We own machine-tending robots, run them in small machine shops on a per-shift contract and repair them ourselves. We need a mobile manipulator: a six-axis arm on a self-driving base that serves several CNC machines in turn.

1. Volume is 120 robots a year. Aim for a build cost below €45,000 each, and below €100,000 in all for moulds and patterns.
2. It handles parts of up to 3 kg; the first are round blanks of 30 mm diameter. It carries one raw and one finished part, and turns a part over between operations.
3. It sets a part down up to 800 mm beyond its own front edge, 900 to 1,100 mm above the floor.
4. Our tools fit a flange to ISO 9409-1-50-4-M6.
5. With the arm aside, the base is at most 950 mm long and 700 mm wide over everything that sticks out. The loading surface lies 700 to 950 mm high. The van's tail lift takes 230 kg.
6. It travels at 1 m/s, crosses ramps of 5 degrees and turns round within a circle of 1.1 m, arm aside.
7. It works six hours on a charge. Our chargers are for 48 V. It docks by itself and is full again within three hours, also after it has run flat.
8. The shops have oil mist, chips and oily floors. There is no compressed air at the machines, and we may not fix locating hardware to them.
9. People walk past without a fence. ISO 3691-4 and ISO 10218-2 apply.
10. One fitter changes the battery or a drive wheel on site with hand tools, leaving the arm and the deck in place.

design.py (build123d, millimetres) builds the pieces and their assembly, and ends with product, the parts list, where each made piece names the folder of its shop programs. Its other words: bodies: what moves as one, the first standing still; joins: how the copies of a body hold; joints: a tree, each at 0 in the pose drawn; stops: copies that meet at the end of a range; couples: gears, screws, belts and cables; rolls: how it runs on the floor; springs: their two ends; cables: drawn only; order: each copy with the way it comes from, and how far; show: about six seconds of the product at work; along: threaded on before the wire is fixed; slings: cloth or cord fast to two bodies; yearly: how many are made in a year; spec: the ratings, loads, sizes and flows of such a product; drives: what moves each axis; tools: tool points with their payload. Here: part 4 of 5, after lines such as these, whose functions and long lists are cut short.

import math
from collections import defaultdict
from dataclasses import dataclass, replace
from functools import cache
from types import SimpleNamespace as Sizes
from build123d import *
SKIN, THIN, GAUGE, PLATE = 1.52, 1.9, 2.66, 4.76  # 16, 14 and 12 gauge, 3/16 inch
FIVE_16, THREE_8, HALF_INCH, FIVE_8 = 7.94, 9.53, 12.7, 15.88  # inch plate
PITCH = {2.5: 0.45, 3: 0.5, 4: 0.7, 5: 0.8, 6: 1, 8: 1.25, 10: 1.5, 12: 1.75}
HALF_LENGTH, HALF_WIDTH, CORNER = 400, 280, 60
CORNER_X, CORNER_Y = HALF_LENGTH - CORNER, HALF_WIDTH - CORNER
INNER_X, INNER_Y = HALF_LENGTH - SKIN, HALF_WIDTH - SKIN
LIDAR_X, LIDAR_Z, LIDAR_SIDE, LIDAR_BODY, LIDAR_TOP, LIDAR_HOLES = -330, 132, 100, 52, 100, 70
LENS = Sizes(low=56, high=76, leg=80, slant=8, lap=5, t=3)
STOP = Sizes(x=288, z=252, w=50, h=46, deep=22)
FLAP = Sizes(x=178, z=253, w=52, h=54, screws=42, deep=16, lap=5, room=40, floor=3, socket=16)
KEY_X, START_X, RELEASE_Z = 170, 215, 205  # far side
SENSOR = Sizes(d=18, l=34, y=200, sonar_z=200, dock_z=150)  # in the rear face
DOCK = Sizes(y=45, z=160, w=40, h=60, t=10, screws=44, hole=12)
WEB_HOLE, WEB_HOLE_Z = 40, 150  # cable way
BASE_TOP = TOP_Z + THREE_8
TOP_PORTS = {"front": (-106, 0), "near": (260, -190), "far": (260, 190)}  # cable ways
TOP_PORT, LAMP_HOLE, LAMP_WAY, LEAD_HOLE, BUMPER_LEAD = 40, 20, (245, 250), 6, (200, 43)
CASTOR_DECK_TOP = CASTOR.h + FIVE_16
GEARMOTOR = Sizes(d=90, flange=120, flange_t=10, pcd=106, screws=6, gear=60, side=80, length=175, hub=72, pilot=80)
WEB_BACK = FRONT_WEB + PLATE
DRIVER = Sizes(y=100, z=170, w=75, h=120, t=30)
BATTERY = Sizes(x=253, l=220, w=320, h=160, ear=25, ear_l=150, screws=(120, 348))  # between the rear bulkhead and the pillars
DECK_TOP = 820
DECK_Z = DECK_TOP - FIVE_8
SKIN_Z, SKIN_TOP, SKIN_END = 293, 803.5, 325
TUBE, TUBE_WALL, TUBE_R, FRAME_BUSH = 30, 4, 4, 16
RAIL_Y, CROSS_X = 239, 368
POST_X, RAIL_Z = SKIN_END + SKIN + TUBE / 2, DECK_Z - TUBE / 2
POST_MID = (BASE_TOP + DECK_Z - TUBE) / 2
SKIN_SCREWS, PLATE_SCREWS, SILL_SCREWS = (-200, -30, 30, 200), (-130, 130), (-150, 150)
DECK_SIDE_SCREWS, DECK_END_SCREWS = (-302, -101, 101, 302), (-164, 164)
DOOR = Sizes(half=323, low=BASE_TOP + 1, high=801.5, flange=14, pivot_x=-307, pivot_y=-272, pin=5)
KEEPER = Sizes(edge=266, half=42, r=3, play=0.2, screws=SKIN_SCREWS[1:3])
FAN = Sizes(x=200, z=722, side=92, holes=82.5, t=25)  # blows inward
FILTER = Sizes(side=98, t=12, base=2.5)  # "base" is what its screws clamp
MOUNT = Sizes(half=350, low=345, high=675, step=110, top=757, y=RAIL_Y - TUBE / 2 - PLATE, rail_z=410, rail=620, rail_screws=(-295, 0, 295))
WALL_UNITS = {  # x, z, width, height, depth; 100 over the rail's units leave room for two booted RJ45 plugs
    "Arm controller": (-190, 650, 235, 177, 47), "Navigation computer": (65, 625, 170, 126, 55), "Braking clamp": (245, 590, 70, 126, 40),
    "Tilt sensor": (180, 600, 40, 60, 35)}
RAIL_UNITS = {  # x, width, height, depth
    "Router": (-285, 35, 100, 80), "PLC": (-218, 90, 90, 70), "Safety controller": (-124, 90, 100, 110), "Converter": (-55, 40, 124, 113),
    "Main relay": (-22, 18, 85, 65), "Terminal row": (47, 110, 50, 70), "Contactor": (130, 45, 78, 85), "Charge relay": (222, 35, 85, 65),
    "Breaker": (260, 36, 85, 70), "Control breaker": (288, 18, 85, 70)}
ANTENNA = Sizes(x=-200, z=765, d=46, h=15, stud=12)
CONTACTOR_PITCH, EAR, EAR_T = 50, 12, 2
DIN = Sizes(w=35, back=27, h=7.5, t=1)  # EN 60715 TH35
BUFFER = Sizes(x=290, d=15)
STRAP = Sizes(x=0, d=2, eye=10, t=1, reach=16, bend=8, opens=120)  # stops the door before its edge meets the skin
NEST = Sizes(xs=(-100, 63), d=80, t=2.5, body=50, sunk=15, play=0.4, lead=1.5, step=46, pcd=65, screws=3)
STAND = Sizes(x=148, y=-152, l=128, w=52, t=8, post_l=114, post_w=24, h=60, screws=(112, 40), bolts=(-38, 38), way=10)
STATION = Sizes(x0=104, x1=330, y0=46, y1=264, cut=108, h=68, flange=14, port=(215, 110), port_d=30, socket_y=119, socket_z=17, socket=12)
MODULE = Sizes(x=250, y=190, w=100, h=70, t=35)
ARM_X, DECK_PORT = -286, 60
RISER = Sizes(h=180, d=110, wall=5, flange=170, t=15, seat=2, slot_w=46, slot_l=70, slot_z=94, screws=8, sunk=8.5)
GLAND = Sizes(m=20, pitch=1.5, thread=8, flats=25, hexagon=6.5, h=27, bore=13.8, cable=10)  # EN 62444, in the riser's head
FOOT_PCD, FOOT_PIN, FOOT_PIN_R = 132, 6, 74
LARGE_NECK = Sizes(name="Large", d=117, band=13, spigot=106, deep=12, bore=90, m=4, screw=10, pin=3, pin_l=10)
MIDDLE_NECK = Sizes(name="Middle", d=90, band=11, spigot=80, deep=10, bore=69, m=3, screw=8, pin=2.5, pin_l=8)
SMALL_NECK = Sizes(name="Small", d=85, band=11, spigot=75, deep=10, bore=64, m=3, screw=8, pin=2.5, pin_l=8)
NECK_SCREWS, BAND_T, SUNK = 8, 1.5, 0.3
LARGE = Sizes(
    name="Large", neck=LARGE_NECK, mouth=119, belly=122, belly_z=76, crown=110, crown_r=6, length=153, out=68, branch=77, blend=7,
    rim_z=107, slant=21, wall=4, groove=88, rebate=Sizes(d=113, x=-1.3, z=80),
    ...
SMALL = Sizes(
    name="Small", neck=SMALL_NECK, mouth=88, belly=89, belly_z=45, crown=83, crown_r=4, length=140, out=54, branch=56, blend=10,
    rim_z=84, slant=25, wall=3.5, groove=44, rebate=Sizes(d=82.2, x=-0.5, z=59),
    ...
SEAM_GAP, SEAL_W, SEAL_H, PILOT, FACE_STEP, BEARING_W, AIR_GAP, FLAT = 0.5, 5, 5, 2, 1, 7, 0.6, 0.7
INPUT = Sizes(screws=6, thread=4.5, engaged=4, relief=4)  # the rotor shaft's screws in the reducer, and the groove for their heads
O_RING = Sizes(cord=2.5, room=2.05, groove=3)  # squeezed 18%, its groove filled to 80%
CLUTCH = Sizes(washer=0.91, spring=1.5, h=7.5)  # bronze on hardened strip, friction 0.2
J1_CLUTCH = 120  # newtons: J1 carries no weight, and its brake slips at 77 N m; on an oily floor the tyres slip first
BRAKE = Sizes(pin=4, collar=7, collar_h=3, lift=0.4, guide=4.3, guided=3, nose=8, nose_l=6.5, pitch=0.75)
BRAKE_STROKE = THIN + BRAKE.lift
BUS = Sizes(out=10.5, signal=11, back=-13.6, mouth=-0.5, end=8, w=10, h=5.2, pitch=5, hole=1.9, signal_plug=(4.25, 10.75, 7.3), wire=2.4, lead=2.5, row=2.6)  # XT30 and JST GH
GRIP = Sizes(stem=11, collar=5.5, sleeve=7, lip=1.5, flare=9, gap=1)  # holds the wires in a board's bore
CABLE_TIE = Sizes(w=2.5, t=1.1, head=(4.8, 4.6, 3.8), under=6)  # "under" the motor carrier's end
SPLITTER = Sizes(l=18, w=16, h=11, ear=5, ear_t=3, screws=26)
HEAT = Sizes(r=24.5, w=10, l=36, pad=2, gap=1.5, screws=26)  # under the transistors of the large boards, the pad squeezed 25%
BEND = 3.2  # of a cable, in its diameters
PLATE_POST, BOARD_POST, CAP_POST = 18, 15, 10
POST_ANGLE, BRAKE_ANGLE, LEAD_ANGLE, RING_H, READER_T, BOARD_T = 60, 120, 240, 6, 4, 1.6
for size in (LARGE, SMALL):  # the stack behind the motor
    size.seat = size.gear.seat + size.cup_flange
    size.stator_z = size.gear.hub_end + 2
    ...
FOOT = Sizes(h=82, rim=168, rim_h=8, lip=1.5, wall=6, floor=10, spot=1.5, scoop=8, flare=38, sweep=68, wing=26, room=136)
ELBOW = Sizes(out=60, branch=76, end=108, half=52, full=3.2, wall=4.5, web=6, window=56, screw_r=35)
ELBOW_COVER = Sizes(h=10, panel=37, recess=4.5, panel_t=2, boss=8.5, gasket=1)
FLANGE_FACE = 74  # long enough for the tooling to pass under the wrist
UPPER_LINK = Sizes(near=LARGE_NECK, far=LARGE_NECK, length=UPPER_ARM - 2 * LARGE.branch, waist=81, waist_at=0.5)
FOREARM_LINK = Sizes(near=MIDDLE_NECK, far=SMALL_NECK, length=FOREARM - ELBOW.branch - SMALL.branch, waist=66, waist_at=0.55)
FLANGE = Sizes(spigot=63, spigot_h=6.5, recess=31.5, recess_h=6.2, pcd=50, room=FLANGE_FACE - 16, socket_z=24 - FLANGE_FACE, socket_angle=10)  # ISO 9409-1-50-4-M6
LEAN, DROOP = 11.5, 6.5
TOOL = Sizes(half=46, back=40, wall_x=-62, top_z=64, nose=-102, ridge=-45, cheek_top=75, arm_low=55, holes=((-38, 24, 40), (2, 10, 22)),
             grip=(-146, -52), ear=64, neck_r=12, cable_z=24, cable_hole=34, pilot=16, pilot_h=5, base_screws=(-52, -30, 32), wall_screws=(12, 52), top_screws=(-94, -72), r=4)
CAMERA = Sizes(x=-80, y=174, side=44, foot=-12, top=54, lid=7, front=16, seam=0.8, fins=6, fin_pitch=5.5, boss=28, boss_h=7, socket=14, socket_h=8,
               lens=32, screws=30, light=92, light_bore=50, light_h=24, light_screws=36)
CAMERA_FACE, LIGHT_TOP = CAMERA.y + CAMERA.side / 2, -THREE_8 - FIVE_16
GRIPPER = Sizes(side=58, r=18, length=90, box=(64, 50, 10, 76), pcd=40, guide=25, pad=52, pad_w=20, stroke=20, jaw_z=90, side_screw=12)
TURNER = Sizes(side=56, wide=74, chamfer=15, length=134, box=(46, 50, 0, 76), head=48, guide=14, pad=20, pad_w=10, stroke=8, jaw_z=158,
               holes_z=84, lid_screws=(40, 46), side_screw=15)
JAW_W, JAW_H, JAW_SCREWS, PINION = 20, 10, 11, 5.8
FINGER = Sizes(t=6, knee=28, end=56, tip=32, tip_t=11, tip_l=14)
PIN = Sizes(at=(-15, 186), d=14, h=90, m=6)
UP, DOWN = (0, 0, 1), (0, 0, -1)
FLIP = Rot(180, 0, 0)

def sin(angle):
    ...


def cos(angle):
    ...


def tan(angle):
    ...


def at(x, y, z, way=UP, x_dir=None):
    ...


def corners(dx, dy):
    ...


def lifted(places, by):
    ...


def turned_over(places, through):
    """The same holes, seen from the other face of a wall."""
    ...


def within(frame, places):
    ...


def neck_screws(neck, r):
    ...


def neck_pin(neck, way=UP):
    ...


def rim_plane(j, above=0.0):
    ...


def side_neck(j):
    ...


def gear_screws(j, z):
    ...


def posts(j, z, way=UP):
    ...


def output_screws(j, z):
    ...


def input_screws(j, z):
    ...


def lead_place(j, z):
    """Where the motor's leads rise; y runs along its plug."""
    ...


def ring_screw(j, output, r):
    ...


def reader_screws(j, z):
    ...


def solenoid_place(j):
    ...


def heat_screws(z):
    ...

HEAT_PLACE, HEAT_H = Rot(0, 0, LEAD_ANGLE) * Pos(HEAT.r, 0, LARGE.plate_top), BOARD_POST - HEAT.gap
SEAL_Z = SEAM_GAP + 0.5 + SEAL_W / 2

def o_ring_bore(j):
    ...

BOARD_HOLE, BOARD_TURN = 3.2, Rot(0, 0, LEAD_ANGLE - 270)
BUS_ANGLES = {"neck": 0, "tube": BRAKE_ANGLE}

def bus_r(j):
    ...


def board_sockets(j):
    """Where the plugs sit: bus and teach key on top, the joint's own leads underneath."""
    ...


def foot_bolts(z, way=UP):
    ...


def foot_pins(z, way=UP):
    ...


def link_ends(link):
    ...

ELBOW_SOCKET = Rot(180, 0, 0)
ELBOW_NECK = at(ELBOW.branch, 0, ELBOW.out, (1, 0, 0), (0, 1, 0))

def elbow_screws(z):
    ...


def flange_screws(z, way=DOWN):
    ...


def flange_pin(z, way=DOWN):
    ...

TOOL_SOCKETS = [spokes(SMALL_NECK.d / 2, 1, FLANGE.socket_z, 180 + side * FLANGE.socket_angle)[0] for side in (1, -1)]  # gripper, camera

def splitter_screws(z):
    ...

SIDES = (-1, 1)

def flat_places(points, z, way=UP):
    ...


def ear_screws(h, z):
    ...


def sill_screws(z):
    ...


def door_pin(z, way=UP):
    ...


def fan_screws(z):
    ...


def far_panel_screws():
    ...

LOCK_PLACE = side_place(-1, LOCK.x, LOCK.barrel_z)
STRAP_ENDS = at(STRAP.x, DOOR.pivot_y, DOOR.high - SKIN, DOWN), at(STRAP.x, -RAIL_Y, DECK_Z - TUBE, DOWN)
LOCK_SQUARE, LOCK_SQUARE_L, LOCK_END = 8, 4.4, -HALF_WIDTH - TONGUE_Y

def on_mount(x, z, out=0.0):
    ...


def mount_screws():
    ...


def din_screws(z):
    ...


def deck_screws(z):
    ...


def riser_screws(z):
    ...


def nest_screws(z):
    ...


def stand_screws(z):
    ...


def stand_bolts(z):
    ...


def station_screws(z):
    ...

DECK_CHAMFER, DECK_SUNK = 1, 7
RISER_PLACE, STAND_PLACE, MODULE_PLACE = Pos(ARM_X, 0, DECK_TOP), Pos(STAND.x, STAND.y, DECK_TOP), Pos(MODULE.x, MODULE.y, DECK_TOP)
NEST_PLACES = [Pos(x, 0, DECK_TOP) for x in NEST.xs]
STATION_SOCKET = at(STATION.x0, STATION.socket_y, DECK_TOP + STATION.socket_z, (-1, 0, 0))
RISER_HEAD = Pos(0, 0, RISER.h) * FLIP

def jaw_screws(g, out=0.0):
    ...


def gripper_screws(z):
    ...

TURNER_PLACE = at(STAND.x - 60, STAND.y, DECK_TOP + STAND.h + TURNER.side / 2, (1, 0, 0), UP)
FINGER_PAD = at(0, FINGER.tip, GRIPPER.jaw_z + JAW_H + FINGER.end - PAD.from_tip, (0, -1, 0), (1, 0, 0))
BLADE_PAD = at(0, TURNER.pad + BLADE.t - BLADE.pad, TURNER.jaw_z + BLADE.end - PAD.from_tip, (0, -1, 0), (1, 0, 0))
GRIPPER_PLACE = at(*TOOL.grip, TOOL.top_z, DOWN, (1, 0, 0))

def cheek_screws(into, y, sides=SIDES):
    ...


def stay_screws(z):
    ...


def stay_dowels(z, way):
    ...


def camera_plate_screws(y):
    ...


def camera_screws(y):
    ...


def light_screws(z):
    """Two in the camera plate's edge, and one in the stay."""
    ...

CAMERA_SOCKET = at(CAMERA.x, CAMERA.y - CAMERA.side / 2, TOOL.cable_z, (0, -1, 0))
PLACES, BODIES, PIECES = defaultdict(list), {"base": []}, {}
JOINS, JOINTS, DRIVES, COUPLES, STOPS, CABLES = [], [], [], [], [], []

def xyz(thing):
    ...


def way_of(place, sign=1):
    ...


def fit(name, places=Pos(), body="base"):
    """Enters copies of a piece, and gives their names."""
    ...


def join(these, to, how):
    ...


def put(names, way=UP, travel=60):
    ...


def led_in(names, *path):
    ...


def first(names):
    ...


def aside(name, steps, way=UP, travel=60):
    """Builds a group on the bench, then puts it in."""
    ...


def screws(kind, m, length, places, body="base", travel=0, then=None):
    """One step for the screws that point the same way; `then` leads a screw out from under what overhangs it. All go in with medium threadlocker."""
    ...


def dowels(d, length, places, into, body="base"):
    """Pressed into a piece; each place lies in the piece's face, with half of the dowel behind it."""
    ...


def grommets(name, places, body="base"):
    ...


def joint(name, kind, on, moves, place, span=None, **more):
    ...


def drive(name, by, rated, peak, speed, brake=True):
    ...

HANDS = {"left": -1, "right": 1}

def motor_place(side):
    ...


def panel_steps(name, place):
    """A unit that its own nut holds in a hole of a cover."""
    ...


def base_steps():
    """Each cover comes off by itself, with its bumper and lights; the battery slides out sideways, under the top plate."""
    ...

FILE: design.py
# ------------------------------------------------------------------ cabinet and deck
def frame_steps():
    posts = fit("Post", [at(x, y, POST_MID, (0, 0, math.copysign(1, x * y)), (math.copysign(1, x), 0, 0)) for x, y in corners(2 * POST_X, 2 * RAIL_Y)])
    rails = fit("Long rail", [at(0, side * RAIL_Y, RAIL_Z, (-side, 0, 0), UP) for side in SIDES])
    crosses = fit("Cross rail", [at(side * CROSS_X, 0, RAIL_Z, (0, 1, 0), UP) for side in SIDES])
    sills = fit("Sill", [at(side * POST_X, 0, BASE_TOP + TUBE / 2, (0, 1, 0), UP) for side in SIDES])
    join(crosses, rails, "weld")  # MIG
    for k, post in enumerate(posts):
        join([post], [rails[k % 2], sills[k // 2]], "weld")
    bushes = fit("Frame bush", deck_screws(DECK_Z))
    for bush, rail in zip(bushes, [r for r in rails for _ in DECK_SIDE_SCREWS] + [c for c in crosses for _ in DECK_END_SCREWS]):
        join([bush], [rail], "weld")  # from below
    steps = first(crosses[:1]) + put(rails) + put(crosses[1:]) + put(bushes) + put(posts, DOWN) + put(sills, DOWN)
    steps += put(fit("Cabinet skin", [Pos(), Rot(0, 0, 180)]), DOWN, 530) + put(fit("Panel angle", [Pos(0, 0, POST_MID) * Rot(0, turn, 0) for turn in (0, 180)]), (0, 1, 0))
    near = [at(end * SKIN_END, -RAIL_Y, POST_MID + z, (-end, 0, 0)) for end in SIDES for z in SKIN_SCREWS if end < 0 or z not in KEEPER.screws]
    far = [at(end * (SKIN_END - GAUGE), RAIL_Y, POST_MID + z, (-end, 0, 0)) for end in SIDES for z in SKIN_SCREWS]
    keeper = [at(SKIN_END - GAUGE, -RAIL_Y, POST_MID + z, (-1, 0, 0)) for z in KEEPER.screws]
    steps += put(fit("Lock keeper"), (-1, 0, 0)) + screws("Button screw", 4, 10, keeper + far, travel=80) + screws("Button screw", 4, 8, near, travel=90)
    steps += put(fit("Far panel"), (0, 1, 0)) + screws("Button screw", 4, 6, far_panel_screws())
    fan = at(FAN.x, INNER_Y, FAN.z, (0, 1, 0), (1, 0, 0))
    steps += put(fit("Fan", fan), (0, -1, 0)) + put(fit("Fan filter", fan * Pos(0, 0, SKIN)), (0, 1, 0))
    steps += screws("Button screw", 4, 10, within(fan, fan_screws(SKIN + FILTER.base)), travel=20)
    steps += panel_steps("Antenna", at(ANTENNA.x, HALF_WIDTH, ANTENNA.z, (0, 1, 0)))
    return steps + put(fit("Door buffer", at(BUFFER.x, -RAIL_Y - TUBE / 2, RAIL_Z, (0, -1, 0))), (0, -1, 0), 20)


def switchgear_steps():
    out, place = (0, -1, 0), on_mount(0, MOUNT.rail_z)
    rail = fit("DIN rail", place)
    steps = first(fit("Mounting plate")) + put(rail, out) + screws("Button screw", 4, 6, within(place, din_screws(DIN.t)))
    for name, (x, z, _, h, _) in WALL_UNITS.items():
        steps += put(fit(name, on_mount(x, z)), out) + screws("Cap screw", 4, 6, within(on_mount(x, z), ear_screws(h, EAR_T)))
    for name, (x, *_) in RAIL_UNITS.items():
        for k in range(2 if name == "Contactor" else 1):
            steps += put(join(fit(name, on_mount(x + k * CONTACTOR_PITCH, MOUNT.rail_z)), rail, "snap"), out)
    return steps


def door_steps():
    door = fit("Door", body="door")
    lock = fit("Lock body", LOCK_PLACE, "door") + fit("Lock plug", LOCK_PLACE, "lock")
    parts = first(door) + put(lock, (0, -1, 0)) + put(fit("Lock nut", LOCK_PLACE * Pos(0, 0, -SKIN) * FLIP, "door"), (0, 1, 0))
    parts += put(join(fit("Stud M4x8", STRAP_ENDS[0] * Pos(0, 0, -SKIN), "door"), door, "press"), UP, 10)  # self-clinching: its head is swaged flush into the sheet
    steps = put(fit("Door washer", door_pin(BASE_TOP)), UP, 10) + aside("door", parts, (0, -1, 0), 80)
    steps += led_in(fit("Door pivot", door_pin(BASE_TOP)), (0, 0, 40), (0, 80, 0), (0, 0, 500))  # without it the door comes off its upper pin
    steps += led_in(fit("Door strap"), (0, 0, -12), (0, 80, 0), (0, 0, 400))
    steps += led_in(fit("Nut M4", STRAP_ENDS[0] * Pos(0, 0, STRAP.t), "door"), (0, 0, -45), (-30, 80, 0), (0, 0, 100))
    steps += screws("Button screw", 4, 6, lifted(STRAP_ENDS[1:], STRAP.t), travel=20, then=lambda _: (0, 240, 110))
    tongue = fit("Lock tongue", LOCK_PLACE, "lock")
    joint("door", "hinge", "base", "door", door_pin(DOOR.low, DOWN)[0], [0, STRAP.opens], after={"lock": -90}, holds_by="hand")
    joint("lock", "hinge", "door", "lock", LOCK_PLACE, [-90, 0], holds_by=lock)
    STOPS.append({"joint": "door", "at": 0, "between": door + ["Door buffer-1"]})
    return steps + led_in(tongue, (0, 60, 0), (0, 0, 320)) + screws("Button screw", 5, 8, [LOCK_PLACE * at(0, 0, LOCK_END - PLATE, DOWN)], "lock", 100, lambda _: (0, 0, 320))


def jaw_steps(g, name, finger, pad, place, case, on, newtons, speed):
    """Two jaws that a pinion between their racks moves alike, and the fingers on them."""
    jaws, steps = [], []
    for k, turn in enumerate((place, place * Rot(0, 0, 180)), 1):
        body = f"{name.lower()} jaw {k}"
        jaws += fit(f"{name} jaw", turn, body)
        outward = jaw_screws(g, FINGER.t)
        joint(body, "slide", on, body, turn * outward[0] * FLIP, [0, g.stroke])
        metal = fit(finger, turn, body)
        steps += aside(f"{body} finger", first(metal) + put(join(fit("Finger pad", turn * pad, body), metal, "glue"), way_of(turn * pad), 10), way_of(turn * outward[0]), 20)
        steps += screws("Cap screw", 3, 12, within(turn, outward), body)
    drive(f"{name.lower()} jaw 1", case + jaws[:1], newtons, newtons, speed)
    wheel, per_degree = f"{name.lower()} pinion", math.radians(PINION / 2)
    pinion = fit(f"{name} pinion", place, wheel)
    joint(wheel, "hinge", on, wheel, place * Pos(0, 0, g.jaw_z) * FLIP)
    COUPLES.append({"follows": wheel, "drive": f"{name.lower()} jaw 1", "ratio": 1 / per_degree, "between": pinion + jaws[:1], "unit": True})
    COUPLES.append({"follows": f"{name.lower()} jaw 2", "drive": wheel, "ratio": per_degree, "between": jaws[1:] + pinion, "unit": True})
    return jaws + pinion, steps


def riser_steps():
    tube = fit("Riser tube", RISER_PLACE)
    foot, head = join(fit("Riser foot", RISER_PLACE), tube, "weld"), join(fit("Riser head", RISER_PLACE * RISER_HEAD), tube, "weld")  # TIG
    parts = first(foot) + put(tube) + put(head) + dowels(FOOT_PIN, 12, within(RISER_PLACE, foot_pins(RISER.h)), head)
    parts += put(fit("Arm gland", RISER_PLACE * Pos(0, 0, RISER.h)), UP, 20)
    return aside("riser", parts) + screws("Cap screw", 8, 20, within(RISER_PLACE, riser_screws(RISER.t - RISER.sunk)), travel=35, then=lambda p: (p.position.X - ARM_X, p.position.Y, 0))


def deck_steps():
    deck = fit("Deck")
    steps = first(deck) + dowels(DOOR.pin, 20, door_pin(DECK_Z, DOWN), deck)
    steps += grommets("Arm grommet", [RISER_PLACE]) + grommets("Station grommet", flat_places([STATION.port], DECK_TOP))
    for name, place in zip(("Bright nest", "Dark nest"), NEST_PLACES):
        steps += put(fit(name, place)) + screws("Sunk screw", 3, 8, within(place, nest_screws(NEST.t)))
    steps += put(fit("Station controller", MODULE_PLACE)) + screws("Cap screw", 4, 8, within(MODULE_PLACE, ear_screws(MODULE.h, EAR_T)))
    steps += put(fit("Stand", STAND_PLACE)) + screws("Cap screw", 5, 16, within(STAND_PLACE, stand_screws(STAND.t)))
    case, head = fit("Turner body", TURNER_PLACE), fit("Turner head", TURNER_PLACE, "turner")
    joint("turner", "hinge", "base", "turner", TURNER_PLACE * Pos(0, 0, TURNER.length), [-180, 180])
    drive("turner", case + head, 0.5, 1.5, 360)
    jaws, fingers = jaw_steps(TURNER, "Turner", "Blade", BLADE_PAD, TURNER_PLACE, head, "turner", 100, 30)
    return steps + put(case + head + jaws) + screws("Cap screw", 6, 60, within(STAND_PLACE, stand_bolts(STAND.t))) + fingers


def cabinet_steps():
    steps = aside("cabinet", frame_steps()) + screws("Cap screw", 6, 12, sill_screws(BASE_TOP + TUBE_WALL))
    steps += [{"group": "switchgear", "steps": switchgear_steps()}] + led_in(["@switchgear"], (0, -10, 0), (0, 0, 480)) + screws("Button screw", 4, 10, mount_screws())
    steps += door_steps() + aside("deck", deck_steps()) + screws("Cap screw", 6, 16, deck_screws(DECK_TOP - DECK_SUNK), travel=100)
    station = first(fit("Station cover")) + panel_steps("Station socket", STATION_SOCKET)
    return steps + aside("station", station, UP, 80) + screws("Button screw", 4, 8, station_screws(DECK_TOP + SKIN)) + riser_steps()


# ------------------------------------------------------------------ arm
X, Y, Z = Vector(1, 0, 0), Vector(0, 1, 0), Vector(0, 0, 1)
UPPER, FORE = Vector(-sin(LEAN), 0, cos(LEAN)), Vector(-cos(DROOP), 0, -sin(DROOP))
FOOT_PLACE = RISER_PLACE * Pos(0, 0, RISER.h)


def next_joint(coupling, x_dir):
    """The joint whose output sits in this coupling."""
    return at(*coupling.position, coupling.z_axis.direction, x_dir)


def joint_on(coupling, j, way):
    """The joint whose side neck meets the end of a link."""
    neck = coupling.z_axis.direction
    return at(*(coupling.position - neck * j.branch - way * j.out), way, neck)


def socket_at(frame, j):
    return frame * side_neck(j)


J1 = next_joint(FOOT_PLACE * Pos(0, 0, FOOT.h), Y)
J2 = next_joint(socket_at(J1, LARGE), UPPER)
UPPER_PLACE = socket_at(J2, LARGE)
J3 = joint_on(UPPER_PLACE * link_ends(UPPER_LINK)[1], LARGE, Y)
ELBOW_PLACE = at(*J3.position, -Y, FORE)
FOREARM_PLACE = ELBOW_PLACE * ELBOW_NECK
J4 = joint_on(FOREARM_PLACE * link_ends(FOREARM_LINK)[1], SMALL, -Y)
J5 = joint_on(J4, SMALL, X)
J6 = joint_on(J5, SMALL, Z)
TOOL_PLACE = J6 * Pos(0, 0, -FLANGE_FACE)
ELBOW_BENT = 90 + DROOP - LEAN
# name, size, frame, the coupling that holds its output, the bodies of its housing and of its output, range
AXES = [Sizes(name=name, j=j, frame=frame, coupling=coupling, body=body, output=output, span=span) for name, j, frame, coupling, body, output, span in (
    ("J1", LARGE, J1, FOOT_PLACE * Pos(0, 0, FOOT.h), "shoulder", "base", [-360, 360]),
    ("J2", LARGE, J2, socket_at(J1, LARGE), "upper arm", "shoulder", [-360, 360]),
    ("J3", LARGE, J3, ELBOW_PLACE * ELBOW_SOCKET, "upper arm", "forearm", [ELBOW_BENT - 165, ELBOW_BENT + 165]),
    ("J4", SMALL, J4, socket_at(J5, SMALL), "forearm", "wrist 1", [-360, 360]),
    ("J5", SMALL, J5, socket_at(J6, SMALL), "wrist 1", "wrist 2", [-360, 360]),
    ("J6", SMALL, J6, J6, "wrist 2", "tool", [-360, 360]))]
# N m rated and peak, which are the reducers', and degrees a second. With 3 kg the tending cycle asks 65 to 85 N m of J2, and full reach 145:
# through a gear of 65% that is 2.2 of the 2.4 N m that its motor gives without end. The controller keeps a cycle's mean under the reducer's 140.
RATINGS = {"Large": (87, 204, 180), "Small": (22, 43, 300)}
BANDS = []


def spigot_dowel(neck, frame, into, body):
    return dowels(neck.pin, neck.pin_l, within(frame, neck_pin(neck, DOWN)), into, body)


def coupling_screws(neck, frame, on, body):
    BANDS.extend(join(fit(f"{neck.name} band", frame, body), on, "glue"))  # transfer tape: it peels off the screws
    return screws("Sunk screw", neck.m, neck.screw, within(frame, neck_screws(neck, neck.d / 2 - BAND_T - SUNK)), body)

def joint_steps(axis):
    """A joint, as far as the standoffs for its cap."""
    j, g, frame, body, spinner = axis.j, axis.j.gear, axis.frame, axis.body, f"{axis.name} rotor"
    rear, front = way_of(frame), way_of(frame, -1)

    def part(name, on=body, place=frame):
        return fit(f"{j.name} {name}", place, on)

    def standoffs(z, length):
        return put(fit(f"Standoff {length}", within(frame, posts(j, z)), body), rear, 60)

    housing, case, output, wave = part("housing"), part("gear case"), part("gear output", axis.output, axis.coupling), part("gear input", spinner)
    shaft, carrier = part("rotor shaft", spinner), part("motor carrier")
    rotor, stack = join(part("rotor", spinner), shaft, "glue"), join(part("stator"), carrier, "glue")
    bearing = join(part("bearing outer"), carrier, "glue") + join(part("bearing inner", spinner), shaft, "press")
    core = first(case + output + wave) + aside(spinner, first(shaft) + put(rotor, rear), rear)
    core += screws("Cap screw", g.in_m, g.in_screw, within(frame, input_screws(j, j.hub_back)), spinner)
    core += aside(f"{axis.name} stator", first(carrier) + put(bearing, front, 70) + put(stack + part("windings"), front), rear, 90)
    steps = first(housing) + aside(f"{axis.name} core", core, front, 110) + screws("Cap screw", g.m, g.screw, within(frame, gear_screws(j, g.seat - g.t)), body)
    glide, o_ring = part("seal"), part("O-ring", place=frame * Pos(0, 0, SEAL_Z))
    join(o_ring, glide + housing, "press")  # squeezed between the two
    steps += aside(f"{axis.name} seal", first(glide) + put(o_ring, front, 10), front, 10)
    disc = join(part("output flange", axis.output, axis.coupling), output, "glue")  # anaerobic flange sealant, which shares the torque with the screws
    tube = join(part("output tube", axis.output, axis.coupling), disc, "glue")
    steps += aside(f"{axis.name} output", first(disc) + put(join(part("cable bush", axis.output, axis.coupling), disc, "press"), front, 20) + put(tube, rear, 20) + spigot_dowel(j.neck, axis.coupling, disc, axis.output), front, 130)
    steps += screws("Cap screw", g.out_m, g.out_screw, within(axis.coupling, output_screws(j, g.out_m + 1 - j.neck.deep)), axis.output)
    star = part("brake star", f"{axis.name} star")
    washers = part("friction washer", spinner, [frame * Pos(0, 0, z) for z in (j.cup_end, j.star_z + THIN)])
    spring = fit("J1 wave spring" if axis.name == "J1" else f"{j.name} wave spring", frame * Pos(0, 0, j.clip_z - CLUTCH.spring), spinner)
    steps += put(washers[:1], rear) + put(star, rear) + put(washers[1:], rear) + put(spring, rear)
    steps += put(join(part("circlip", spinner, frame * Pos(0, 0, j.clip_z)), shaft, "snap"), rear) + put(part("motor ring", spinner), rear)
    steps += screws("Set screw", 3, 4, within(frame, ring_screw(j, False, j.tail / 2 - FLAT + 4)), spinner) + standoffs(j.cup_end, PLATE_POST)
    plate, brake = part("encoder plate"), frame * solenoid_place(j)[0]
    deck = first(plate) + put(join(part("support ring"), plate, "press"), rear, 10) + put(part("motor reader"), front, 10) + put(part("output reader"), rear, 10)
    deck += screws("Cap screw", 2.5, 10, within(frame, reader_screws(j, j.plate_top + READER_T)), body)
    deck += put(fit("Brake solenoid", brake, body) + fit("Brake pin", brake, f"{axis.name} brake"), rear, 30) + put(fit("Solenoid nut", turned_over([brake], GAUGE), body), front, 30)
    if j is LARGE:
        sink = fit("Heat block", frame * HEAT_PLACE, body)
        deck += put(sink, rear, 10) + screws("Cap screw", 3, 8, within(frame * HEAT_PLACE, heat_screws(-GAUGE)), body)
        deck += put(join(fit("Gap pad", frame * HEAT_PLACE * Pos(0, 0, HEAT_H), body), sink, "glue"), rear, 10)
    steps += aside(f"{axis.name} encoders", deck, rear) + put(part("output ring", axis.output), rear)
    steps += screws("Set screw", 3, 4, within(frame, ring_screw(j, True, j.tube / 2 + 4)), axis.output, 60) + standoffs(j.plate_top, BOARD_POST)  # nipped up with threadlocker: the ring carries no load
    board, ends = part("drive board", place=frame * Pos(0, 0, j.board_z) * BOARD_TURN), [frame * Rot(0, 0, angle) * Pos(bus_r(j), 0, j.board_top) for angle in BUS_ANGLES.values()]
    bus = fit("Power plug", ends, body) + fit("Signal plug", [end * Pos(BUS.signal, 0) for end in ends], body)
    drive_board = first(board) + put(join(bus, board, "solder"), rear, 10) + put(join(part("motor plug", place=frame * lead_place(j, j.board_z)), board, "solder"), front, 10)
    steps += aside(f"{axis.name} board", drive_board, rear) + standoffs(j.board_top, CAP_POST)
    outward = axis.name in ("J1", "J2")  # these two carry their own housing; the others turn their output
    joint(axis.name, "hinge", *((axis.output, body) if outward else (body, axis.output)), frame, axis.span)
    joint(f"{axis.name} slip", "hinge", spinner, f"{axis.name} star", frame, holds_by=washers[1:] + star)  # takes the energy of a stop without power, and lets the arm be pushed aside
    joint(spinner, "hinge", body, spinner, frame)
    joint(f"{axis.name} brake", "slide", body, f"{axis.name} brake", brake, [-BRAKE_STROKE, 0])  # drawn powered; without power the spring inside drops the pin's collar between the star's points
    COUPLES.append({"follows": spinner, "drive": axis.name, "ratio": g.ratio if outward else -g.ratio, "between": wave + output, "unit": True})
    drive(axis.name, stack + rotor, *RATINGS[j.name])
    axis.housing, axis.carrier, axis.board = housing, carrier, board
    return [{"group": axis.name, "steps": steps}]


def link_steps(name, link, place, body):
    tube = fit(name, place, body)
    pins = [step for neck, end in zip((link.near, link.far), link_ends(link)) for step in spigot_dowel(neck, place * end, tube, body)]
    return aside(name.lower(), first(tube) + pins, way_of(place), 30)


def tube_row(axis):
    """The line in which the three wires lie side by side in a joint's tube."""
    beyond = {"J2": J1, "J3": J4, "J4": J5, "J5": J6, "J6": J6}
    return beyond[axis.name].y_axis.direction if axis.name in beyond else X


def harness_steps(axis):
    """The wires are threaded and plugged; the grip holds those from the tube, and a tie round the motor carrier those to the side neck."""
    j, frame, rear = axis.j, axis.frame, way_of(axis.frame)
    grip = fit(f"{j.name} wire grip", at(*(frame * Pos(0, 0, j.board_top)).position, rear, tube_row(axis)), axis.body)
    steps = put(join(grip, axis.board, "snap"), rear, 20) + put(join(fit("Grip tie", frame * Pos(0, 0, j.board_top + (GRIP.lip + GRIP.collar) / 2), axis.body), grip, "tie"), rear, 20)
    return steps + [{"put": join(fit(f"{j.name} motor tie", frame * Pos(0, 0, j.cup_end - CABLE_TIE.under), axis.body), axis.carrier, "tie"), "in_place": "tied"}]


def arm_steps():
    one, two, three, four, five, six = AXES
    steps = [step for axis in AXES for step in joint_steps(axis)]

    def couple(neck, frame, on, body, coming=None, way=1):
        return (put(coming, way_of(frame, way), 30) if coming else []) + coupling_screws(neck, frame, on, body)

    foot, elbow, tool_flange = fit("Foot", FOOT_PLACE), fit("Elbow", ELBOW_PLACE, "forearm"), fit("Tool flange", J6, "tool")
    steps += put(foot) + screws("Cap screw", 8, 25, within(FOOT_PLACE, foot_bolts(FOOT.floor)))
    steps += couple(LARGE_NECK, one.coupling, foot, "base", ["@J1"]) + couple(LARGE_NECK, two.coupling, one.housing, "shoulder", ["@J2"])
    steps += link_steps("Upper link", UPPER_LINK, UPPER_PLACE, "upper arm") + couple(LARGE_NECK, UPPER_PLACE, two.housing, "upper arm")
    steps += couple(LARGE_NECK, socket_at(J3, LARGE), three.housing, "upper arm", ["@J3"], -1) + couple(LARGE_NECK, three.coupling, elbow, "forearm", elbow, -1)
    steps += link_steps("Forearm link", FOREARM_LINK, FOREARM_PLACE, "forearm") + couple(MIDDLE_NECK, FOREARM_PLACE, elbow, "forearm")
    steps += couple(SMALL_NECK, socket_at(J4, SMALL), four.housing, "forearm", ["@J4"], -1) + couple(SMALL_NECK, four.coupling, five.housing, "wrist 1", ["@J5"], -1)
    steps += couple(SMALL_NECK, five.coupling, six.housing, "wrist 2", ["@J6"], -1)
    wrist = first(tool_flange) + [step for place in within(J6, TOOL_SOCKETS) for step in put(fit("Tool socket", place, "tool"), way_of(place), 20)]
    wrist += put(fit("Tool splitter", J6, "tool"), UP, 40) + screws("Cap screw", 3, 8, within(J6, splitter_screws(SPLITTER.ear_t)), "tool", 40)
    steps += aside("tool flange", wrist, DOWN, 30) + couple(SMALL_NECK, J6, tool_flange, "tool")
    for axis in AXES:
        cap, rear = fit("Wrist cap" if axis is six else f"{axis.j.name} cap", axis.frame, axis.body), way_of(axis.frame)
        gasket = join(fit(f"{axis.j.name} gasket", axis.frame * rim_plane(axis.j).location, axis.body), axis.housing, "glue")
        steps += harness_steps(axis) + put(gasket, rear, 90)
        if axis is six:  # the key is stuck on first, and plugged in with the cap held beside the joint
            steps += aside("wrist cap", first(cap) + put(join(fit("Teach key", J6, six.body), cap, "glue"), UP, 10), rear, 70)
        else:
            steps += put(cap, rear, 70)
        steps += screws("Cap screw", 3, 6, within(axis.frame, posts(axis.j, axis.j.boss_z + 2)), axis.body, 40)
    steps += put(join(fit("Elbow gasket", ELBOW_PLACE * Pos(0, 0, ELBOW.end), "forearm"), elbow, "glue"), (0, -1, 0))  # self-adhesive
    place = ELBOW_PLACE * Pos(0, 0, ELBOW.end + ELBOW_COVER.gasket)
    cover, floor = fit("Elbow cover", place, "forearm"), ELBOW_COVER.h - ELBOW_COVER.recess
    steps += put(cover, (0, -1, 0)) + screws("Sunk screw", 3, 12, within(place, elbow_screws(floor - SUNK)), "forearm")
    steps += put(join(fit("Elbow panel", place * Pos(0, 0, floor), "forearm"), cover, "glue"), (0, -1, 0))  # transfer tape: it peels off the screws
    return steps + [{"put": BANDS, "in_place": "wound"}]


def tooling_steps():
    def part(name, place=Pos()):
        return fit(name, TOOL_PLACE * place, "tool")

    def fixed(m, length, places, kind="Cap screw"):
        return screws(kind, m, length, within(TOOL_PLACE, places), "tool")

    back, grip = CAMERA_FACE + FIVE_16, TOOL_PLACE * GRIPPER_PLACE
    base = part("Tool base")
    pins = dowels(6, 12, within(TOOL_PLACE, flange_pin(0, UP)), base, "tool") + dowels(3, 10, within(TOOL_PLACE, stay_dowels(-THREE_8, DOWN)), base, "tool")
    steps = aside("tool base", first(base) + put(join(part("Tool pilot"), base, "press"), UP, 12) + pins, DOWN, 20) + fixed(6, 16, flange_screws(-THREE_8))
    near, far = part("Tool cheek", Pos(0, -TOOL.half)), part("Tool cheek", Pos(0, TOOL.half + FIVE_16))
    steps += put(near, (0, -1, 0)) + put(far, (0, 1, 0)) + fixed(4, 16, cheek_screws(["base"], TOOL.half + FIVE_16), "Button screw")
    steps += put(part("Tool wall"), (-1, 0, 0)) + put(part("Tool top"), (-1, 0, 0), 80) + fixed(4, 16, cheek_screws(["wall", "top"], TOOL.half + FIVE_16), "Button screw")
    eye = first(part("Camera stay")) + put(part("Camera plate"), (0, 1, 0)) + fixed(4, 16, camera_plate_screws(back))
    eye += put(part("Camera"), (0, -1, 0)) + fixed(3, 12, camera_screws(back)) + put(part("Ring light"), DOWN) + fixed(3, 30, light_screws(LIGHT_TOP - CAMERA.light_h + 2))
    eye += put(part("Calibration pin", Pos(*PIN.at, -THREE_8)), UP, 20) + fixed(PIN.m, 16, [at(*PIN.at, LIGHT_TOP, DOWN)])
    steps += aside("camera", eye, DOWN, 100) + fixed(5, 16, stay_screws(LIGHT_TOP))
    case = fit("Gripper body", grip, "tool")
    jaws, fingers = jaw_steps(GRIPPER, "Gripper", "Finger", FINGER_PAD, grip, case, "tool", 140, 50)
    return steps + put(case + jaws, DOWN, 100) + fixed(5, 16, within(GRIPPER_PLACE, gripper_screws(6 - FIVE_8))) + fingers


ORDER = base_steps() + cabinet_steps() + arm_steps() + tooling_steps()


# ================================================================== cables
def cable(d, *runs, finish="black rubber"):
    """Each run is a body, a frame and corners in it; the corners are rounded to the cable's bending radius."""
    marks = [(body, (frame * Pos(point)).position) for body, frame, points in runs for point in points]
    ways = [(b - a).normalized() for (_, a), (_, b) in zip(marks, marks[1:])]
    through = [(*marks[0], ways[0])]
    for (body, corner), u, v in zip(marks[1:], ways, ways[1:]):
        turn = u.get_angle(v)
        if turn < 0.1:
            through.append((body, corner, u))
            continue
        reach, middle = BEND * d * tan(turn / 2), (u + v).normalized()
        crown = corner + (v - u).normalized() * (BEND * d * (1 / cos(turn / 2) - 1))
        through += [(body, corner - u * reach, u), (body, crown, middle), (body, corner + v * reach, v)]
    through.append((*marks[-1], ways[-1]))
    kept = [mark for before, mark in zip([None] + through, through) if not before or (mark[1] - before[1]).length > 0.2]
    CABLES.append({"d": d, "finish": finish, "through": [[body, xyz(point), xyz(way)] for body, point, way in kept]})


def wire(d, *points):
    cable(d, ("base", Pos(), points))


def pair(*points):
    """A red and a black core side by side."""
    points = [Vector(p) for p in points]
    for shift, colour in ((Vector(0.7, 0.7, 0.7), "red"), (Vector(-0.7, -0.7, -0.7), "black")):
        run = [p + shift for p in points]
        for end, before in ((0, 1), (-1, -2)):
            way = (points[end] - points[before]).normalized()
            run[end] -= way * shift.dot(way)
        cable(1.5, ("base", Pos(), run), finish=f"{colour} plastic")


def terminal(name, end, dx=0, out=32):
    """On the top (end = 1) or the underside of a unit in the cabinet."""
    x, z, h = (*WALL_UNITS[name][:2], WALL_UNITS[name][3]) if name in WALL_UNITS else (RAIL_UNITS[name][0], MOUNT.rail_z, RAIL_UNITS[name][2])
    return x + dx, MOUNT.y - out, z + end * h / 2


def over(a, z, b):
    """From a up or down to z, and across to b."""
    return a, (a[0], a[1], z), (b[0], b[1], z), b


def down_to(start, z, port, dx, dy, low):
    return over(start, z, (TOP_PORTS[port][0] + dx, TOP_PORTS[port][1] + dy, low))


def power_cables():
    (x, y), top = TOP_PORTS["far"], CASTOR_DECK_TOP + BATTERY.h
    wire(8, (x, BATTERY.w / 2, top - 50), (x, y, top - 50), (x, y, terminal("Breaker", -1)[2]))
    wire(6, *over(terminal("Breaker", 1), 480, terminal("Contactor", 1, CONTACTOR_PITCH)))
    wire(6, *over(terminal("Contactor", -1, CONTACTOR_PITCH), 348, terminal("Contactor", -1)))
    wire(6, *over(terminal("Contactor", 1), 475, terminal("Terminal row", 1, 42)))
    wire(4, *over(terminal("Breaker", 1, -4, 50), 478, terminal("Control breaker", 1, 0, 50)))
    wire(4, *over(terminal("Control breaker", -1, 0, 50), 328, terminal("Main relay", -1, 0, 50)))
    wire(4, *over(terminal("Main relay", 1, 0, 50), 490, terminal("Converter", 1, 6, 50)))
    wire(4, *over(terminal("Terminal row", 1, 15, 15), 505, terminal("Braking clamp", -1, 0, 15)))
    wire(6, *over(terminal("Terminal row", 1, -15, 20), 510, terminal("Arm controller", -1, 100, 20)))
    for hand, side in HANDS.items():
        lane, inner = WEB_BACK + DRIVER.t / 2, side * (DRIVER.y - DRIVER.w / 2)
        wire(6, *down_to(terminal("Terminal row", -1, side * 12), 328 + side * 5, "front", -4, side * 11, 215), (lane, side * 35, 215), (lane, inner, 215))
        to_safety = down_to(terminal("Safety controller", -1, 10 + 4 * side, 66), 330, "front", 4.5, side * 12.5, 240)
        for d, across, along, run in ((8, 0, -4, [(lane, inner, 150), (lane, side * 25, 150)]),  # phases and brake
                                      (4, -7, 6, [(lane, inner, 134), (lane, side * 42, 134)]),  # encoder
                                      (4, 7, 6, [*to_safety, (-85, side * 55, 190)])):  # the encoder's safe output
            at_motor = (side * across, 18 + along - GEARMOTOR.length)
            cable(d, ("base", Pos(), run), (f"{hand} swing", motor_place(side), [(GEARMOTOR.side / 2 + out, *at_motor) for out in (28, 8)]))
        way, rise = (x + 4 * side, y - 6), (HALF_LENGTH - 25, side * DOCK.y)
        wire(4, (HALF_LENGTH - 12, side * DOCK.y, DOCK.z), (*rise, DOCK.z), (*rise, top + 7), (*way, top + 7), *over((*way, BASE_TOP + 2), 318, terminal("Charge relay", -1, 8 * side, 20))[1:])
    *run, low = down_to(terminal("Charge relay", -1, 0, 40), 335, "far", -9, -6, top - 25)
    wire(6, *run, low, (low[0], BATTERY.w / 2, low[2]))
    socket_y = FLAP.deep - FLAP.floor + SKIN + 14 - HALF_WIDTH
    wire(6, (FLAP.x, socket_y, FLAP.z), (FLAP.x, socket_y + 25, FLAP.z), (FLAP.x + 20, -185, FLAP.z), (FLAP.x + 20, -BATTERY.w / 2, FLAP.z))
    *run, low = down_to(terminal("Safety controller", -1, -22, 36), 316, "near", -5, 7, FLAP.z + 5.5)
    wire(3, *run, low, (FLAP.x, socket_y + 40, low[2]), (FLAP.x, socket_y, low[2]))  # the socket's pilot poles
    for start, dx, dy in ((terminal("Main relay", -1, 5, 32), 8, 4), (terminal("Terminal row", -1, 28, 44), 2, 10)):  # the battery's reserve contact, and its CAN
        *run, low = down_to(start, 322, "near", dx, dy, top - 40)
        wire(3, *run, low, (low[0], -BATTERY.w / 2, low[2]))


def control_cables():
    for k, name in enumerate(("Safety controller", "PLC", "Router")):
        wire(3, *over(terminal("Converter", -1, -10 + 5 * k, 70 - 8 * k), 334, terminal(name, -1, 8, 70 - 8 * k)))
    wire(3, *over(terminal("Converter", 1, -5, 40), 514, terminal("Navigation computer", -1, -40, 40)))
    wire(3, *over(terminal("Router", 1, 0, 60), 512, terminal("Navigation computer", -1, -60, 45)))  # Ethernet runs 35 straight from each port
    wire(3, *over(terminal("Router", 1, 8, 25), 510, terminal("Arm controller", -1, -40, 25)))
    wire(3, *over(terminal("Safety controller", 1, 0, 25), 510, terminal("Arm controller", -1, 20, 25)))
    wire(3, *over(terminal("Converter", 1, -12, 36), 520, terminal("Arm controller", -1, 85, 36)))
    wire(3, *over(terminal("Safety controller", 1, -30, 44), 478, terminal("PLC", 1, 35, 44)))
    wire(3, *over(terminal("Router", 1, -6, 44), 506, terminal("PLC", 1, -20, 44)))
    wire(3, *over(terminal("Safety controller", 1, 15, 54), 493, terminal("Terminal row", 1, -40, 54)))
    wire(3, *over(terminal("Safety controller", 1, 5, 90), 500, terminal("Tilt sensor", -1, 0, 25)))
    wire(3, terminal("Terminal row", 1, 0, 45), terminal("Navigation computer", -1, RAIL_UNITS["Terminal row"][0] - WALL_UNITS["Navigation computer"][0], 45))
    for k in range(2):
        wire(3, *over(terminal("Safety controller", 1, 25 + 10 * k, 68 - 6 * k), 486, terminal("Contactor", 1, k * CONTACTOR_PITCH, 68 - 6 * k)))
    back = HALF_WIDTH - 45
    for side, port in zip(SIDES, ("near", "far")):
        *run, low = down_to(terminal("Safety controller", -1, -30, 45 + 6 * side), 312, port, 6, side * 8, STOP.z)
        wire(3, *run, low, (STOP.x, low[1], STOP.z), (STOP.x, side * (back - STOP.deep - SKIN), STOP.z))
        for end, lamp_port, (dx, dy) in ((1, port, (-4, side * 12)), (-1, "front", (8, side * 6))):
            way, strip = (end * LAMP_WAY[0], side * LAMP_WAY[1]), (end * (CORNER_X - LENS.leg + 14), side * (INNER_Y - LENS.t - 1.5), 66)
            *run, low = down_to(terminal("PLC", -1, -25 + 5 * side, 25 + 6 * end), 306, lamp_port, dx, dy, 250)
            front = [(-122, side * 8, 225), (-122, side * 8, WEB_HOLE_Z), (-195, side * 8, WEB_HOLE_Z)] if end < 0 else []
            pair(*run, low, *front, (*way, 135), (*way, 66), strip)
    for k, (start, x, z) in enumerate(((terminal("Main relay", -1, 0, 20), KEY_X, STOP.z), (terminal("Safety controller", -1, -14, 20), START_X, STOP.z),
                                       (terminal("Terminal row", -1, 40, 20), START_X, RELEASE_Z), (terminal("Control breaker", -1, 0, 20), START_X + 6, RELEASE_Z),
                                       (terminal("Safety controller", -1, -6, 20), START_X - 6, RELEASE_Z))):
        *run, low = down_to(start, 318, "far", -11, 4 * k - 6, z)
        wire(3, *run, low, (x, low[1], z), (x, back - SKIN, z))
    for unit, dx, port, side, z in (("Safety controller", 35, "near", -1, SENSOR.sonar_z), ("Safety controller", 40, "far", 1, SENSOR.sonar_z), ("Charge relay", 13, "far", 1, SENSOR.dock_z)):
        *run, low = down_to(terminal(unit, -1, dx, 30), 312, port, z / 20, side * (SENSOR.y - abs(TOP_PORTS[port][1])), z)
        wire(3, *run, low, (HALF_LENGTH - SENSOR.l, side * SENSOR.y, z))
    start = terminal("Router", 1, -10, 72)
    wire(3, *over(start, ANTENNA.z, (ANTENNA.x, start[1], ANTENNA.z))[:3], (ANTENNA.x, HALF_WIDTH - 10, ANTENNA.z))
    for end, side, port, (dx, dy) in ((1, -1, "near", (-10, 0)), (1, 1, "far", (9, -8)), (-1, -1, "front", (13, 0))):
        way, (x, z) = (end * (LAMP_WAY[0] - 5), side * LAMP_WAY[1]), BUMPER_LEAD
        *run, low = down_to(terminal("Safety controller", -1, -38, 24 + 4 * end - 4 * side), 302, port, dx, dy, 240)
        front = [(-108, 0, 220), (-108, 0, WEB_HOLE_Z - 10), (-205, 0, WEB_HOLE_Z - 10)] if end < 0 else []
        wire(2, *run, low, *front, (*way, 128), (*way, z), (end * x, way[1], z), (end * x, side * (HALF_WIDTH + 2), z))
    *run, low = down_to(terminal("Router", -1, -8), 309, "front", -9, 0, WEB_HOLE_Z + 8)
    wire(5, *run, low, (LIDAR_X + LIDAR_SIDE / 2, 0, low[2]))
    *run, low = down_to(terminal("Safety controller", -1, 25, 58), 326, "front", 1, 0, WEB_HOLE_Z - 1)
    wire(4, *run, low, (LIDAR_X + LIDAR_SIDE / 2, 0, low[2]))
    start, x = terminal("PLC", 1, 20, 58), FAN.x - FAN.side / 2
    pair(*over(start, FAN.z, (x - 25, start[1], FAN.z))[:3], (x - 25, INNER_Y - 12, FAN.z), (x, INNER_Y - 12, FAN.z))
    (x, y), face, z = STATION.port, MODULE.y - MODULE.h / 2, DECK_TOP + 20
    wire(4, *over(terminal("PLC", 1, 0, 58), 760, (x - 4, y, z)), (x - 4, face, z))
    inside = (STATION_SOCKET * Pos(0, 0, -9)).position
    wire(3, inside, (x - 10, inside.Y, inside.Z), (x - 10, face, inside.Z))
    wire(4, (x + 4, face, z), *over((x + 4, y, z), 780, (STAND.x, STAND.y, DECK_TOP + STAND.h)))


def arm_cables():
    """From board to board run torsion-rated wires: 48 V and its return in 1.5 mm2, and the twisted signal pairs.
    Each run is gripped at both ends, and twists only between the grips, where it has slack for a turn each way."""
    wires = {-1: (BUS.wire, "red plastic"), 0: (BUS.lead, "grey plastic"), 1: (BUS.wire, "black plastic")}
    low, signal_top, reach = BUS.h / 2, BUS.signal_plug[2], BEND * BUS.lead
    high = signal_top + reach + 0.2

    def by_tube(axis, k):
        """From the plug, over a slack loop, through the grip and down the hollow axis, in which the wires wind round each other."""
        j, frame = axis.j, axis.frame * Rot(0, 0, BUS_ANGLES["tube"]) * Pos(0, 0, axis.j.board_top)
        x, y, _ = (frame.inverse() * Pos(frame.position + tube_row(axis) * k * BUS.row)).position
        start, turn = bus_r(j) + (k * BUS.pitch / 2 if k else BUS.signal), 2 * reach + BUS.row
        loop = ([(start, BUS.end, low), (start, turn, low), (x, turn, high), (x, y, high)] if k
                else [(start, 0, signal_top), (start, 0, high), (x, y, high)])
        return [(axis.body, frame, [*loop, (x, y, -BOARD_T - GRIP.lip - GRIP.sleeve)]), (axis.output, frame, [(x, y, -j.board_top)])]

    def by_neck(axis, k, row):
        """From the plug, over a slack loop, and down under the tie on the motor carrier to the side neck."""
        j, top = axis.j, axis.j.board_top
        lane, tied, y = j.board / 2 + 2.3, (j.can + BUS.row) / 2, row.dot(axis.frame.y_axis.direction) * k * BUS.row
        start, aside_x, knee = bus_r(j) + (k * BUS.pitch / 2 if k else BUS.signal), math.sqrt(lane ** 2 - 4 * reach ** 2), j.board_z - 8
        loop = ([(start, BUS.end, top + low), (start, 2 * reach, top + low), (start + 10, 2 * reach, top + low + 12), (lane, y, top + low + 12), (lane, y, knee)] if k
                else [(start, 0, top + signal_top), (start, 0, top + high), (aside_x, -2 * reach, top + high), (aside_x, -2 * reach, knee)])
        return [(axis.body, axis.frame, [*loop, (tied, y, j.cup_end + 3), (tied, y, j.out)])]

    def back(runs):
        return [(body, frame, points[::-1]) for body, frame, points in runs[::-1]]

    one, two, three, four, five, six = AXES
    rows = {axis.name: axis.frame.y_axis.direction for axis in AXES}
    (unit_x, z, w, *_), y, gland = WALL_UNITS["Arm controller"], MOUNT.y - 22, DECK_TOP + RISER.h + GLAND.h
    wire(GLAND.cable, (unit_x - w / 2, y, z), (-375, y, z), (-375, 100, z), (ARM_X, 0, z), (ARM_X, 0, gland))  # in one sheath, as far as the gland
    for k, (d, finish) in wires.items():
        elbow = (ELBOW_PLACE * Pos(0, 0, ELBOW.out)).position + rows["J4"] * k * BUS.row
        for runs in ([("base", Pos(), [(ARM_X + k * BUS.row, 0, gland)]), *back(by_tube(one, k))],
                     by_neck(one, k, rows["J1"]) + back(by_tube(two, k)),
                     by_neck(two, k, rows["J2"]) + back(by_neck(three, k, rows["J2"])),
                     [*by_tube(three, k), ("forearm", Pos(), [elbow]), *back(by_neck(four, k, rows["J4"]))],
                     by_tube(four, k) + back(by_neck(five, k, rows["J5"])),
                     by_tube(five, k) + back(by_neck(six, k, rows["J6"]))):
            cable(d, *runs, finish=finish)
    for k in (0, 1):  # the splitter gives both tool sockets the signals with their 24 V, and the return
        d, finish = wires[k]
        cable(d, *by_tube(six, k), ("tool", J6, [(0, k * BUS.row, SPLITTER.h - FLANGE.room)]), finish=finish)
        for place in TOOL_SOCKETS:
            end = (place * Pos(0, 0, -9)).position + Y * (k - 0.5) * BUS.row
            cable(d, ("tool", J6, [(-SPLITTER.l / 2, 0.7 * end.Y, end.Z), end]), finish=finish)
    for axis in AXES:
        j, plugs = axis.j, board_sockets(axis.j)
        under, coils = j.board_z - 3, j.hub_end + j.motor.ends
        for k in (-1, 0, 1):
            cable(j.motor.lead, (axis.body, axis.frame * lead_place(j, 0), [(0, k * j.plug.pitch, coils), (0, k * j.plug.pitch, j.board_z - j.plug.h)]), finish="red plastic")
        beside = [(lead_place(j, z) * Pos(0, j.plug.l / 2 + 0.6)).position for z in (coils, j.cup_end + 3)]
        cable(1, (axis.body, axis.frame, [*beside, (*plugs["thermistor"], under)]), finish="white plastic")
        for name, z in (("motor encoder", j.plate_z - READER_T / 2), ("output encoder", j.plate_top + READER_T / 2)):
            x, y = plugs[name]
            cable(1.5, (axis.body, axis.frame, [(j.reader[1], y, z), (x, y, z), (x, y, under)]), finish="grey plastic")
        coil, socket_xy, z = solenoid_place(j)[0].position, Vector(plugs["brake"]), j.plate_top + 3
        lead = socket_xy - Vector(coil.X, coil.Y)
        cable(1.5, (axis.body, axis.frame, [coil + lead.normalized() * 6.5 + Z * 3, (*plugs["brake"], z), (*plugs["brake"], under)]), finish="blue plastic")
    key = board_sockets(SMALL)["teach key"]
    upper, lower = SMALL.board_top + 13, SMALL.board_top + 9
    service_loop = [(*key, upper), (15, -8, upper), (2, -31, upper), (-17, -24, upper), (-14, -8, lower), (4, -12, lower), (11, -2, lower), (*key, lower)]
    cable(1.5, (six.body, J6, [(*key, SMALL.length), *service_loop, (*key, SMALL.board_top + 3)]), finish="grey plastic")
    z, inlet = FLANGE_FACE + FLANGE.socket_z, (CAMERA_SOCKET * Pos(0, 0, CAMERA.boss_h + CAMERA.socket_h)).position.Y
    for place, d, lane, end in ((TOOL_SOCKETS[0], 4, -92, TOOL.grip[1] + GRIPPER.box[1] / 2), (TOOL_SOCKETS[1], 3, CAMERA.x, inlet)):
        mouth = (Pos(0, 0, FLANGE_FACE) * place * Pos(0, 0, 9)).position
        cable(d, ("tool", TOOL_PLACE, [mouth, (lane, mouth.Y * lane / mouth.X, z), (lane, end, z)]))
    rim, z = CAMERA.x - CAMERA.side / 2, CAMERA.foot + CAMERA.front / 2
    cable(2, ("tool", TOOL_PLACE, [(rim, CAMERA.y, z), (rim - 10, CAMERA.y, z), (rim - 10, CAMERA.y, LIGHT_TOP)]))


power_cables()
control_cables()
arm_cables()


# ================================================================== what each piece is
WHITE, DARK, BLUE, BLACK = "#ececec paint", "#3b3b3d paint", "#a9c6dc", "#222224 paint"
STEEL, SHEET_STEEL, ALLOY, SHEET_ALLOY, CAST = "mild steel S235", "steel DC01", "aluminium 6061-T6", "aluminium 5052-H32", "aluminium A356"


def made(names, material, finish, **more):
    for name in names.split(", "):
        PIECES[name] = {"folder": name.lower().replace(" ", "_"), "material": material, "finish": finish, **more}


def bought(unit, material, finish, grams):
    """grams: of each of the unit's parts, by name."""
    for name, mass in grams.items():
        PIECES[name] = {"bought": unit, "material": material, "finish": finish, "grams": mass}


def threads(name, places, m, depth, male=False, pitch=None):
    PIECES[name].setdefault("threads", []).extend(
        {"male": male, "d": m, "pitch": pitch or PITCH[m], "from": xyz(p), "to": xyz(p * Pos(0, 0, -depth))} for p in places)


made("Floor plate, Front bulkhead, Rear bulkhead, Front castor deck, Rear castor deck, Cover tab, Lidar apron, Pillar, Middle pillar", STEEL, "#c4c4c4 paint")
made("Inner pivot lug, Outer pivot lug, Swing arm, Pivot tube, Spring lug, Bar pad", STEEL, "#c4c4c4 paint")
made("Roll bar", "wear steel 450 HB", BLACK)
made("Post, Long rail, Cross rail, Sill, Frame bush", STEEL, "#55565a paint")
made("Front cover, Front brow, Slot ceiling, Slot end, Lidar hood, Near cover, Far cover, Stop cup, Flap, Cabinet skin, Far panel, Door", SHEET_STEEL, WHITE)
made("Station cover, Lidar bracket", SHEET_STEEL, DARK)
made("Mounting plate", SHEET_ALLOY, "aluminium")
made("Lock tongue", "stainless steel 304", "stainless steel")
made("Large brake star, Small brake star", "spring steel", "blackened steel")
made("Large friction washer, Small friction washer", "phosphor bronze", "bronze")
made("Heat block, Spring guide", ALLOY, "aluminium")
made("Lock keeper, Lip strip, Panel angle", STEEL, "zinc steel")
made("Suspension spring", "spring steel", "steel")
made("Large support ring, Small support ring, Large cable bush, Small cable bush, Spring seat", "acetal (POM)", "white plastic")
made("Slot floor, Wheel cover", "ABS", "#ececec plastic")
made("Socket box", "ABS", "black plastic")
made("Corner lens", "acrylic", "#01eff2 plastic")
made("Top plate, Stand", ALLOY, BLACK)
made("Dark nest", ALLOY, "black anodised aluminium")

made("Deck, Bright nest, Riser foot, Riser tube, Riser head, Blade, Finger, Tool base, Tool wall, Tool cheek, Tool top, Camera plate, Camera stay", ALLOY, "aluminium")
made("Calibration pin, Tool pilot", "stainless steel 303", "stainless steel")
made("Upper link, Forearm link", CAST, "aluminium")  # turned bright, under a clear powder coat
made("Foot", CAST, f"{BLUE} paint")
made("Large housing, Small housing, Elbow", CAST, DARK)
made("Tool flange", ALLOY, DARK)
made("Large cap, Small cap, Wrist cap", "PC-ABS", f"{BLUE} plastic")
made("Elbow cover", "PC-ABS", "#2c2c2e plastic")
made("Elbow panel", "acrylic", "#5a5a5c plastic")
made("Large band, Middle band, Small band, Elbow gasket", "rubber NBR", "#3b3b3d rubber")
made("Finger pad", "rubber NBR", "light grey rubber")
made("Large gasket, Small gasket", "foam", "#3b3b3d rubber")  # closed-cell EPDM, self-adhesive
PIECES["Dark nest"]["folder"] = PIECES["Bright nest"]["folder"] = "nest"
for size, gear_grams, motor_grams, gear_name, motor_name in (
        (LARGE, (1428, 420, 200), (291, 170, 191), "25, high-torque, 100 to 1, 87 N m, bore 29, narrow flange 110", "85 x 23, bore 51, 48 V, 2.4 N m, 18 A, with thermistor"),
        (SMALL, (680, 200, 120), (68, 70, 54), "17, 80 to 1, 22 N m, bore 19, narrow flange 80", "60 x 10, bore 33, 48 V, 0.5 N m, 5.5 A, with thermistor")):
    n = size.name
    made(f"{n} motor carrier, {n} output flange, {n} output tube", ALLOY, "aluminium")
    made(f"{n} encoder plate", SHEET_ALLOY, "aluminium")
    threads(f"{n} encoder plate", solenoid_place(size), BRAKE.nose, GAUGE, pitch=BRAKE.pitch)
    made(f"{n} rotor shaft", "steel C45", "blackened steel")
    made(f"{n} seal", "PTFE", "black plastic")
    PIECES[f"{n} O-ring"] = {"bought": f"ORING {o_ring_bore(size)}x{O_RING.cord}", "material": "rubber NBR"}
    made(f"{n} drive board", "FR4", "green")
    bought(f"strain wave reducer with output bearing, hollow unit {gear_name}", "alloy steel", "bright steel", dict(zip((f"{n} gear case", f"{n} gear output", f"{n} gear input"), gear_grams)))
    threads(f"{n} gear output", output_screws(size, 0), size.gear.out_m, 1.5 * size.gear.out_m)
    threads(f"{n} gear input", input_screws(size, size.gear.hub_end), size.gear.in_m, INPUT.thread)
    for name, material, finish, grams in zip(("stator", "windings", "rotor"), ("laminated silicon steel", "copper", "steel with magnets"), ("steel", "copper", "nickel"), motor_grams):
        bought(f"frameless torque motor {motor_name}", material, finish, {f"{n} {name}": grams})
    bore, outside = size.bearing
    bought(f"thin section bearing {bore} x {outside} x {BEARING_W}, radial", "bearing steel", "bright steel", {f"{n} bearing outer": 16, f"{n} bearing inner": 8})
    for output, which in enumerate(("motor", "output")):
        bought(f"magnetic encoder ring {size.rings[output]} on a hub", "steel with magnets", "dark grey steel", {f"{n} {which} ring": size.rings[output] * 0.6})
        threads(f"{n} {which} ring", ring_screw(size, output, size.rings[output] / 2), 3, (size.rings[output] - (size.tube if output else size.tail)) / 2)
        bought(f"absolute encoder read head 5 V, SPI of 3.3 V, for a ring of {size.rings[output]}", "PBT", "black plastic", {f"{n} {which} reader": 3})
    threads(f"{n} motor reader", reader_screws(size, size.plate_z), 2.5, READER_T)
    bought(f"wave spring {size.tail} x {size.clutch.d - 1}, 3 high when free, {size.clutch.newtons} N at {CLUTCH.spring}", "spring steel", "steel", {f"{n} wave spring": round(size.clutch.newtons / 150, 1)})
    bought(f"shaft circlip DIN 471 {size.tail} x {size.clip.t}, groove {size.clip.groove} x {size.clip.t + 0.1:.1f}", "spring steel", "blackened steel", {f"{n} circlip": round(size.tail ** 2 / 280, 1)})
    PIECES[f"{n} circlip"]["flexible"] = True
    bought(f"motor connector {size.plug.name}, 3 poles, {size.plug.amps} A, board socket and plug", "PA6", "yellow plastic", {f"{n} motor plug": round(size.plug.amps / 3)})
    bought(f"slit sleeve grommet for a {size.board_bore} mm hole, 1.6 mm panel, flat cable 7.5 x 2.5", "rubber", "black rubber", {f"{n} wire grip": round(size.board_bore / 7, 1)})
    bought("cable tie 2.5 x 300, heat-stabilised nylon, 80 N", "PA66", "black plastic", {f"{n} motor tie": 0.9})
bought("cable tie 2.5 x 100, nylon, 80 N", "PA66", "black plastic", {"Grip tie": 0.2})
for name in ("Large wire grip", "Small wire grip", "Large motor tie", "Small motor tie", "Grip tie"):
    PIECES[name]["flexible"] = True
bought(f"wave spring {LARGE.tail} x {LARGE.clutch.d - 1}, 3 high when free, {J1_CLUTCH} N at {CLUTCH.spring}", "spring steel", "steel", {"J1 wave spring": 1.4})
bought("cable gland M20 x 1.5, cable 7 to 13 mm, nylon, IP68", "PA6", "light grey plastic", {"Arm gland": 13})
threads("Arm gland", [Pos()], GLAND.m, GLAND.thread, True, GLAND.pitch)
bought("moulded Y splitter with two screw eyes, 7 cores, 24 V 2 A", "TPU", "black plastic", {"Tool splitter": 5})
bought("power connector XT30, 2 poles, 15 A, 30 A peak, lying board socket and plug", "PA6", "yellow plastic", {"Power plug": 2})
bought("signal connector JST GH, 6 poles, 1 A, board socket and plug", "PA6", "white plastic", {"Signal plug": 0.3})
bought(f"thermal gap pad {HEAT.l} x {HEAT.w} x {HEAT.pad}, 3 W/mK, 30 Shore 00, self-adhesive", "silicone", "light grey rubber", {"Gap pad": 2})
for length in (PLATE_POST, BOARD_POST, CAP_POST):
    bought(f"brass standoff M3, {length} long, with a stud of 6", "brass", "brass", {f"Standoff {length}": round(0.22 * length, 1)})
    threads(f"Standoff {length}", [Pos()], 3, 6, True)
    threads(f"Standoff {length}", [Pos(0, 0, length)], 3, 6)
bought("brake solenoid 48 V 2 W with sprung and hardened collar pin, M8 x 0.75 nose and nut", "steel", "zinc steel", {"Brake solenoid": 11, "Brake pin": 3.5, "Solenoid nut": 0.7})
threads("Brake solenoid", [Pos()], BRAKE.nose, BRAKE.nose_l, True, BRAKE.pitch)
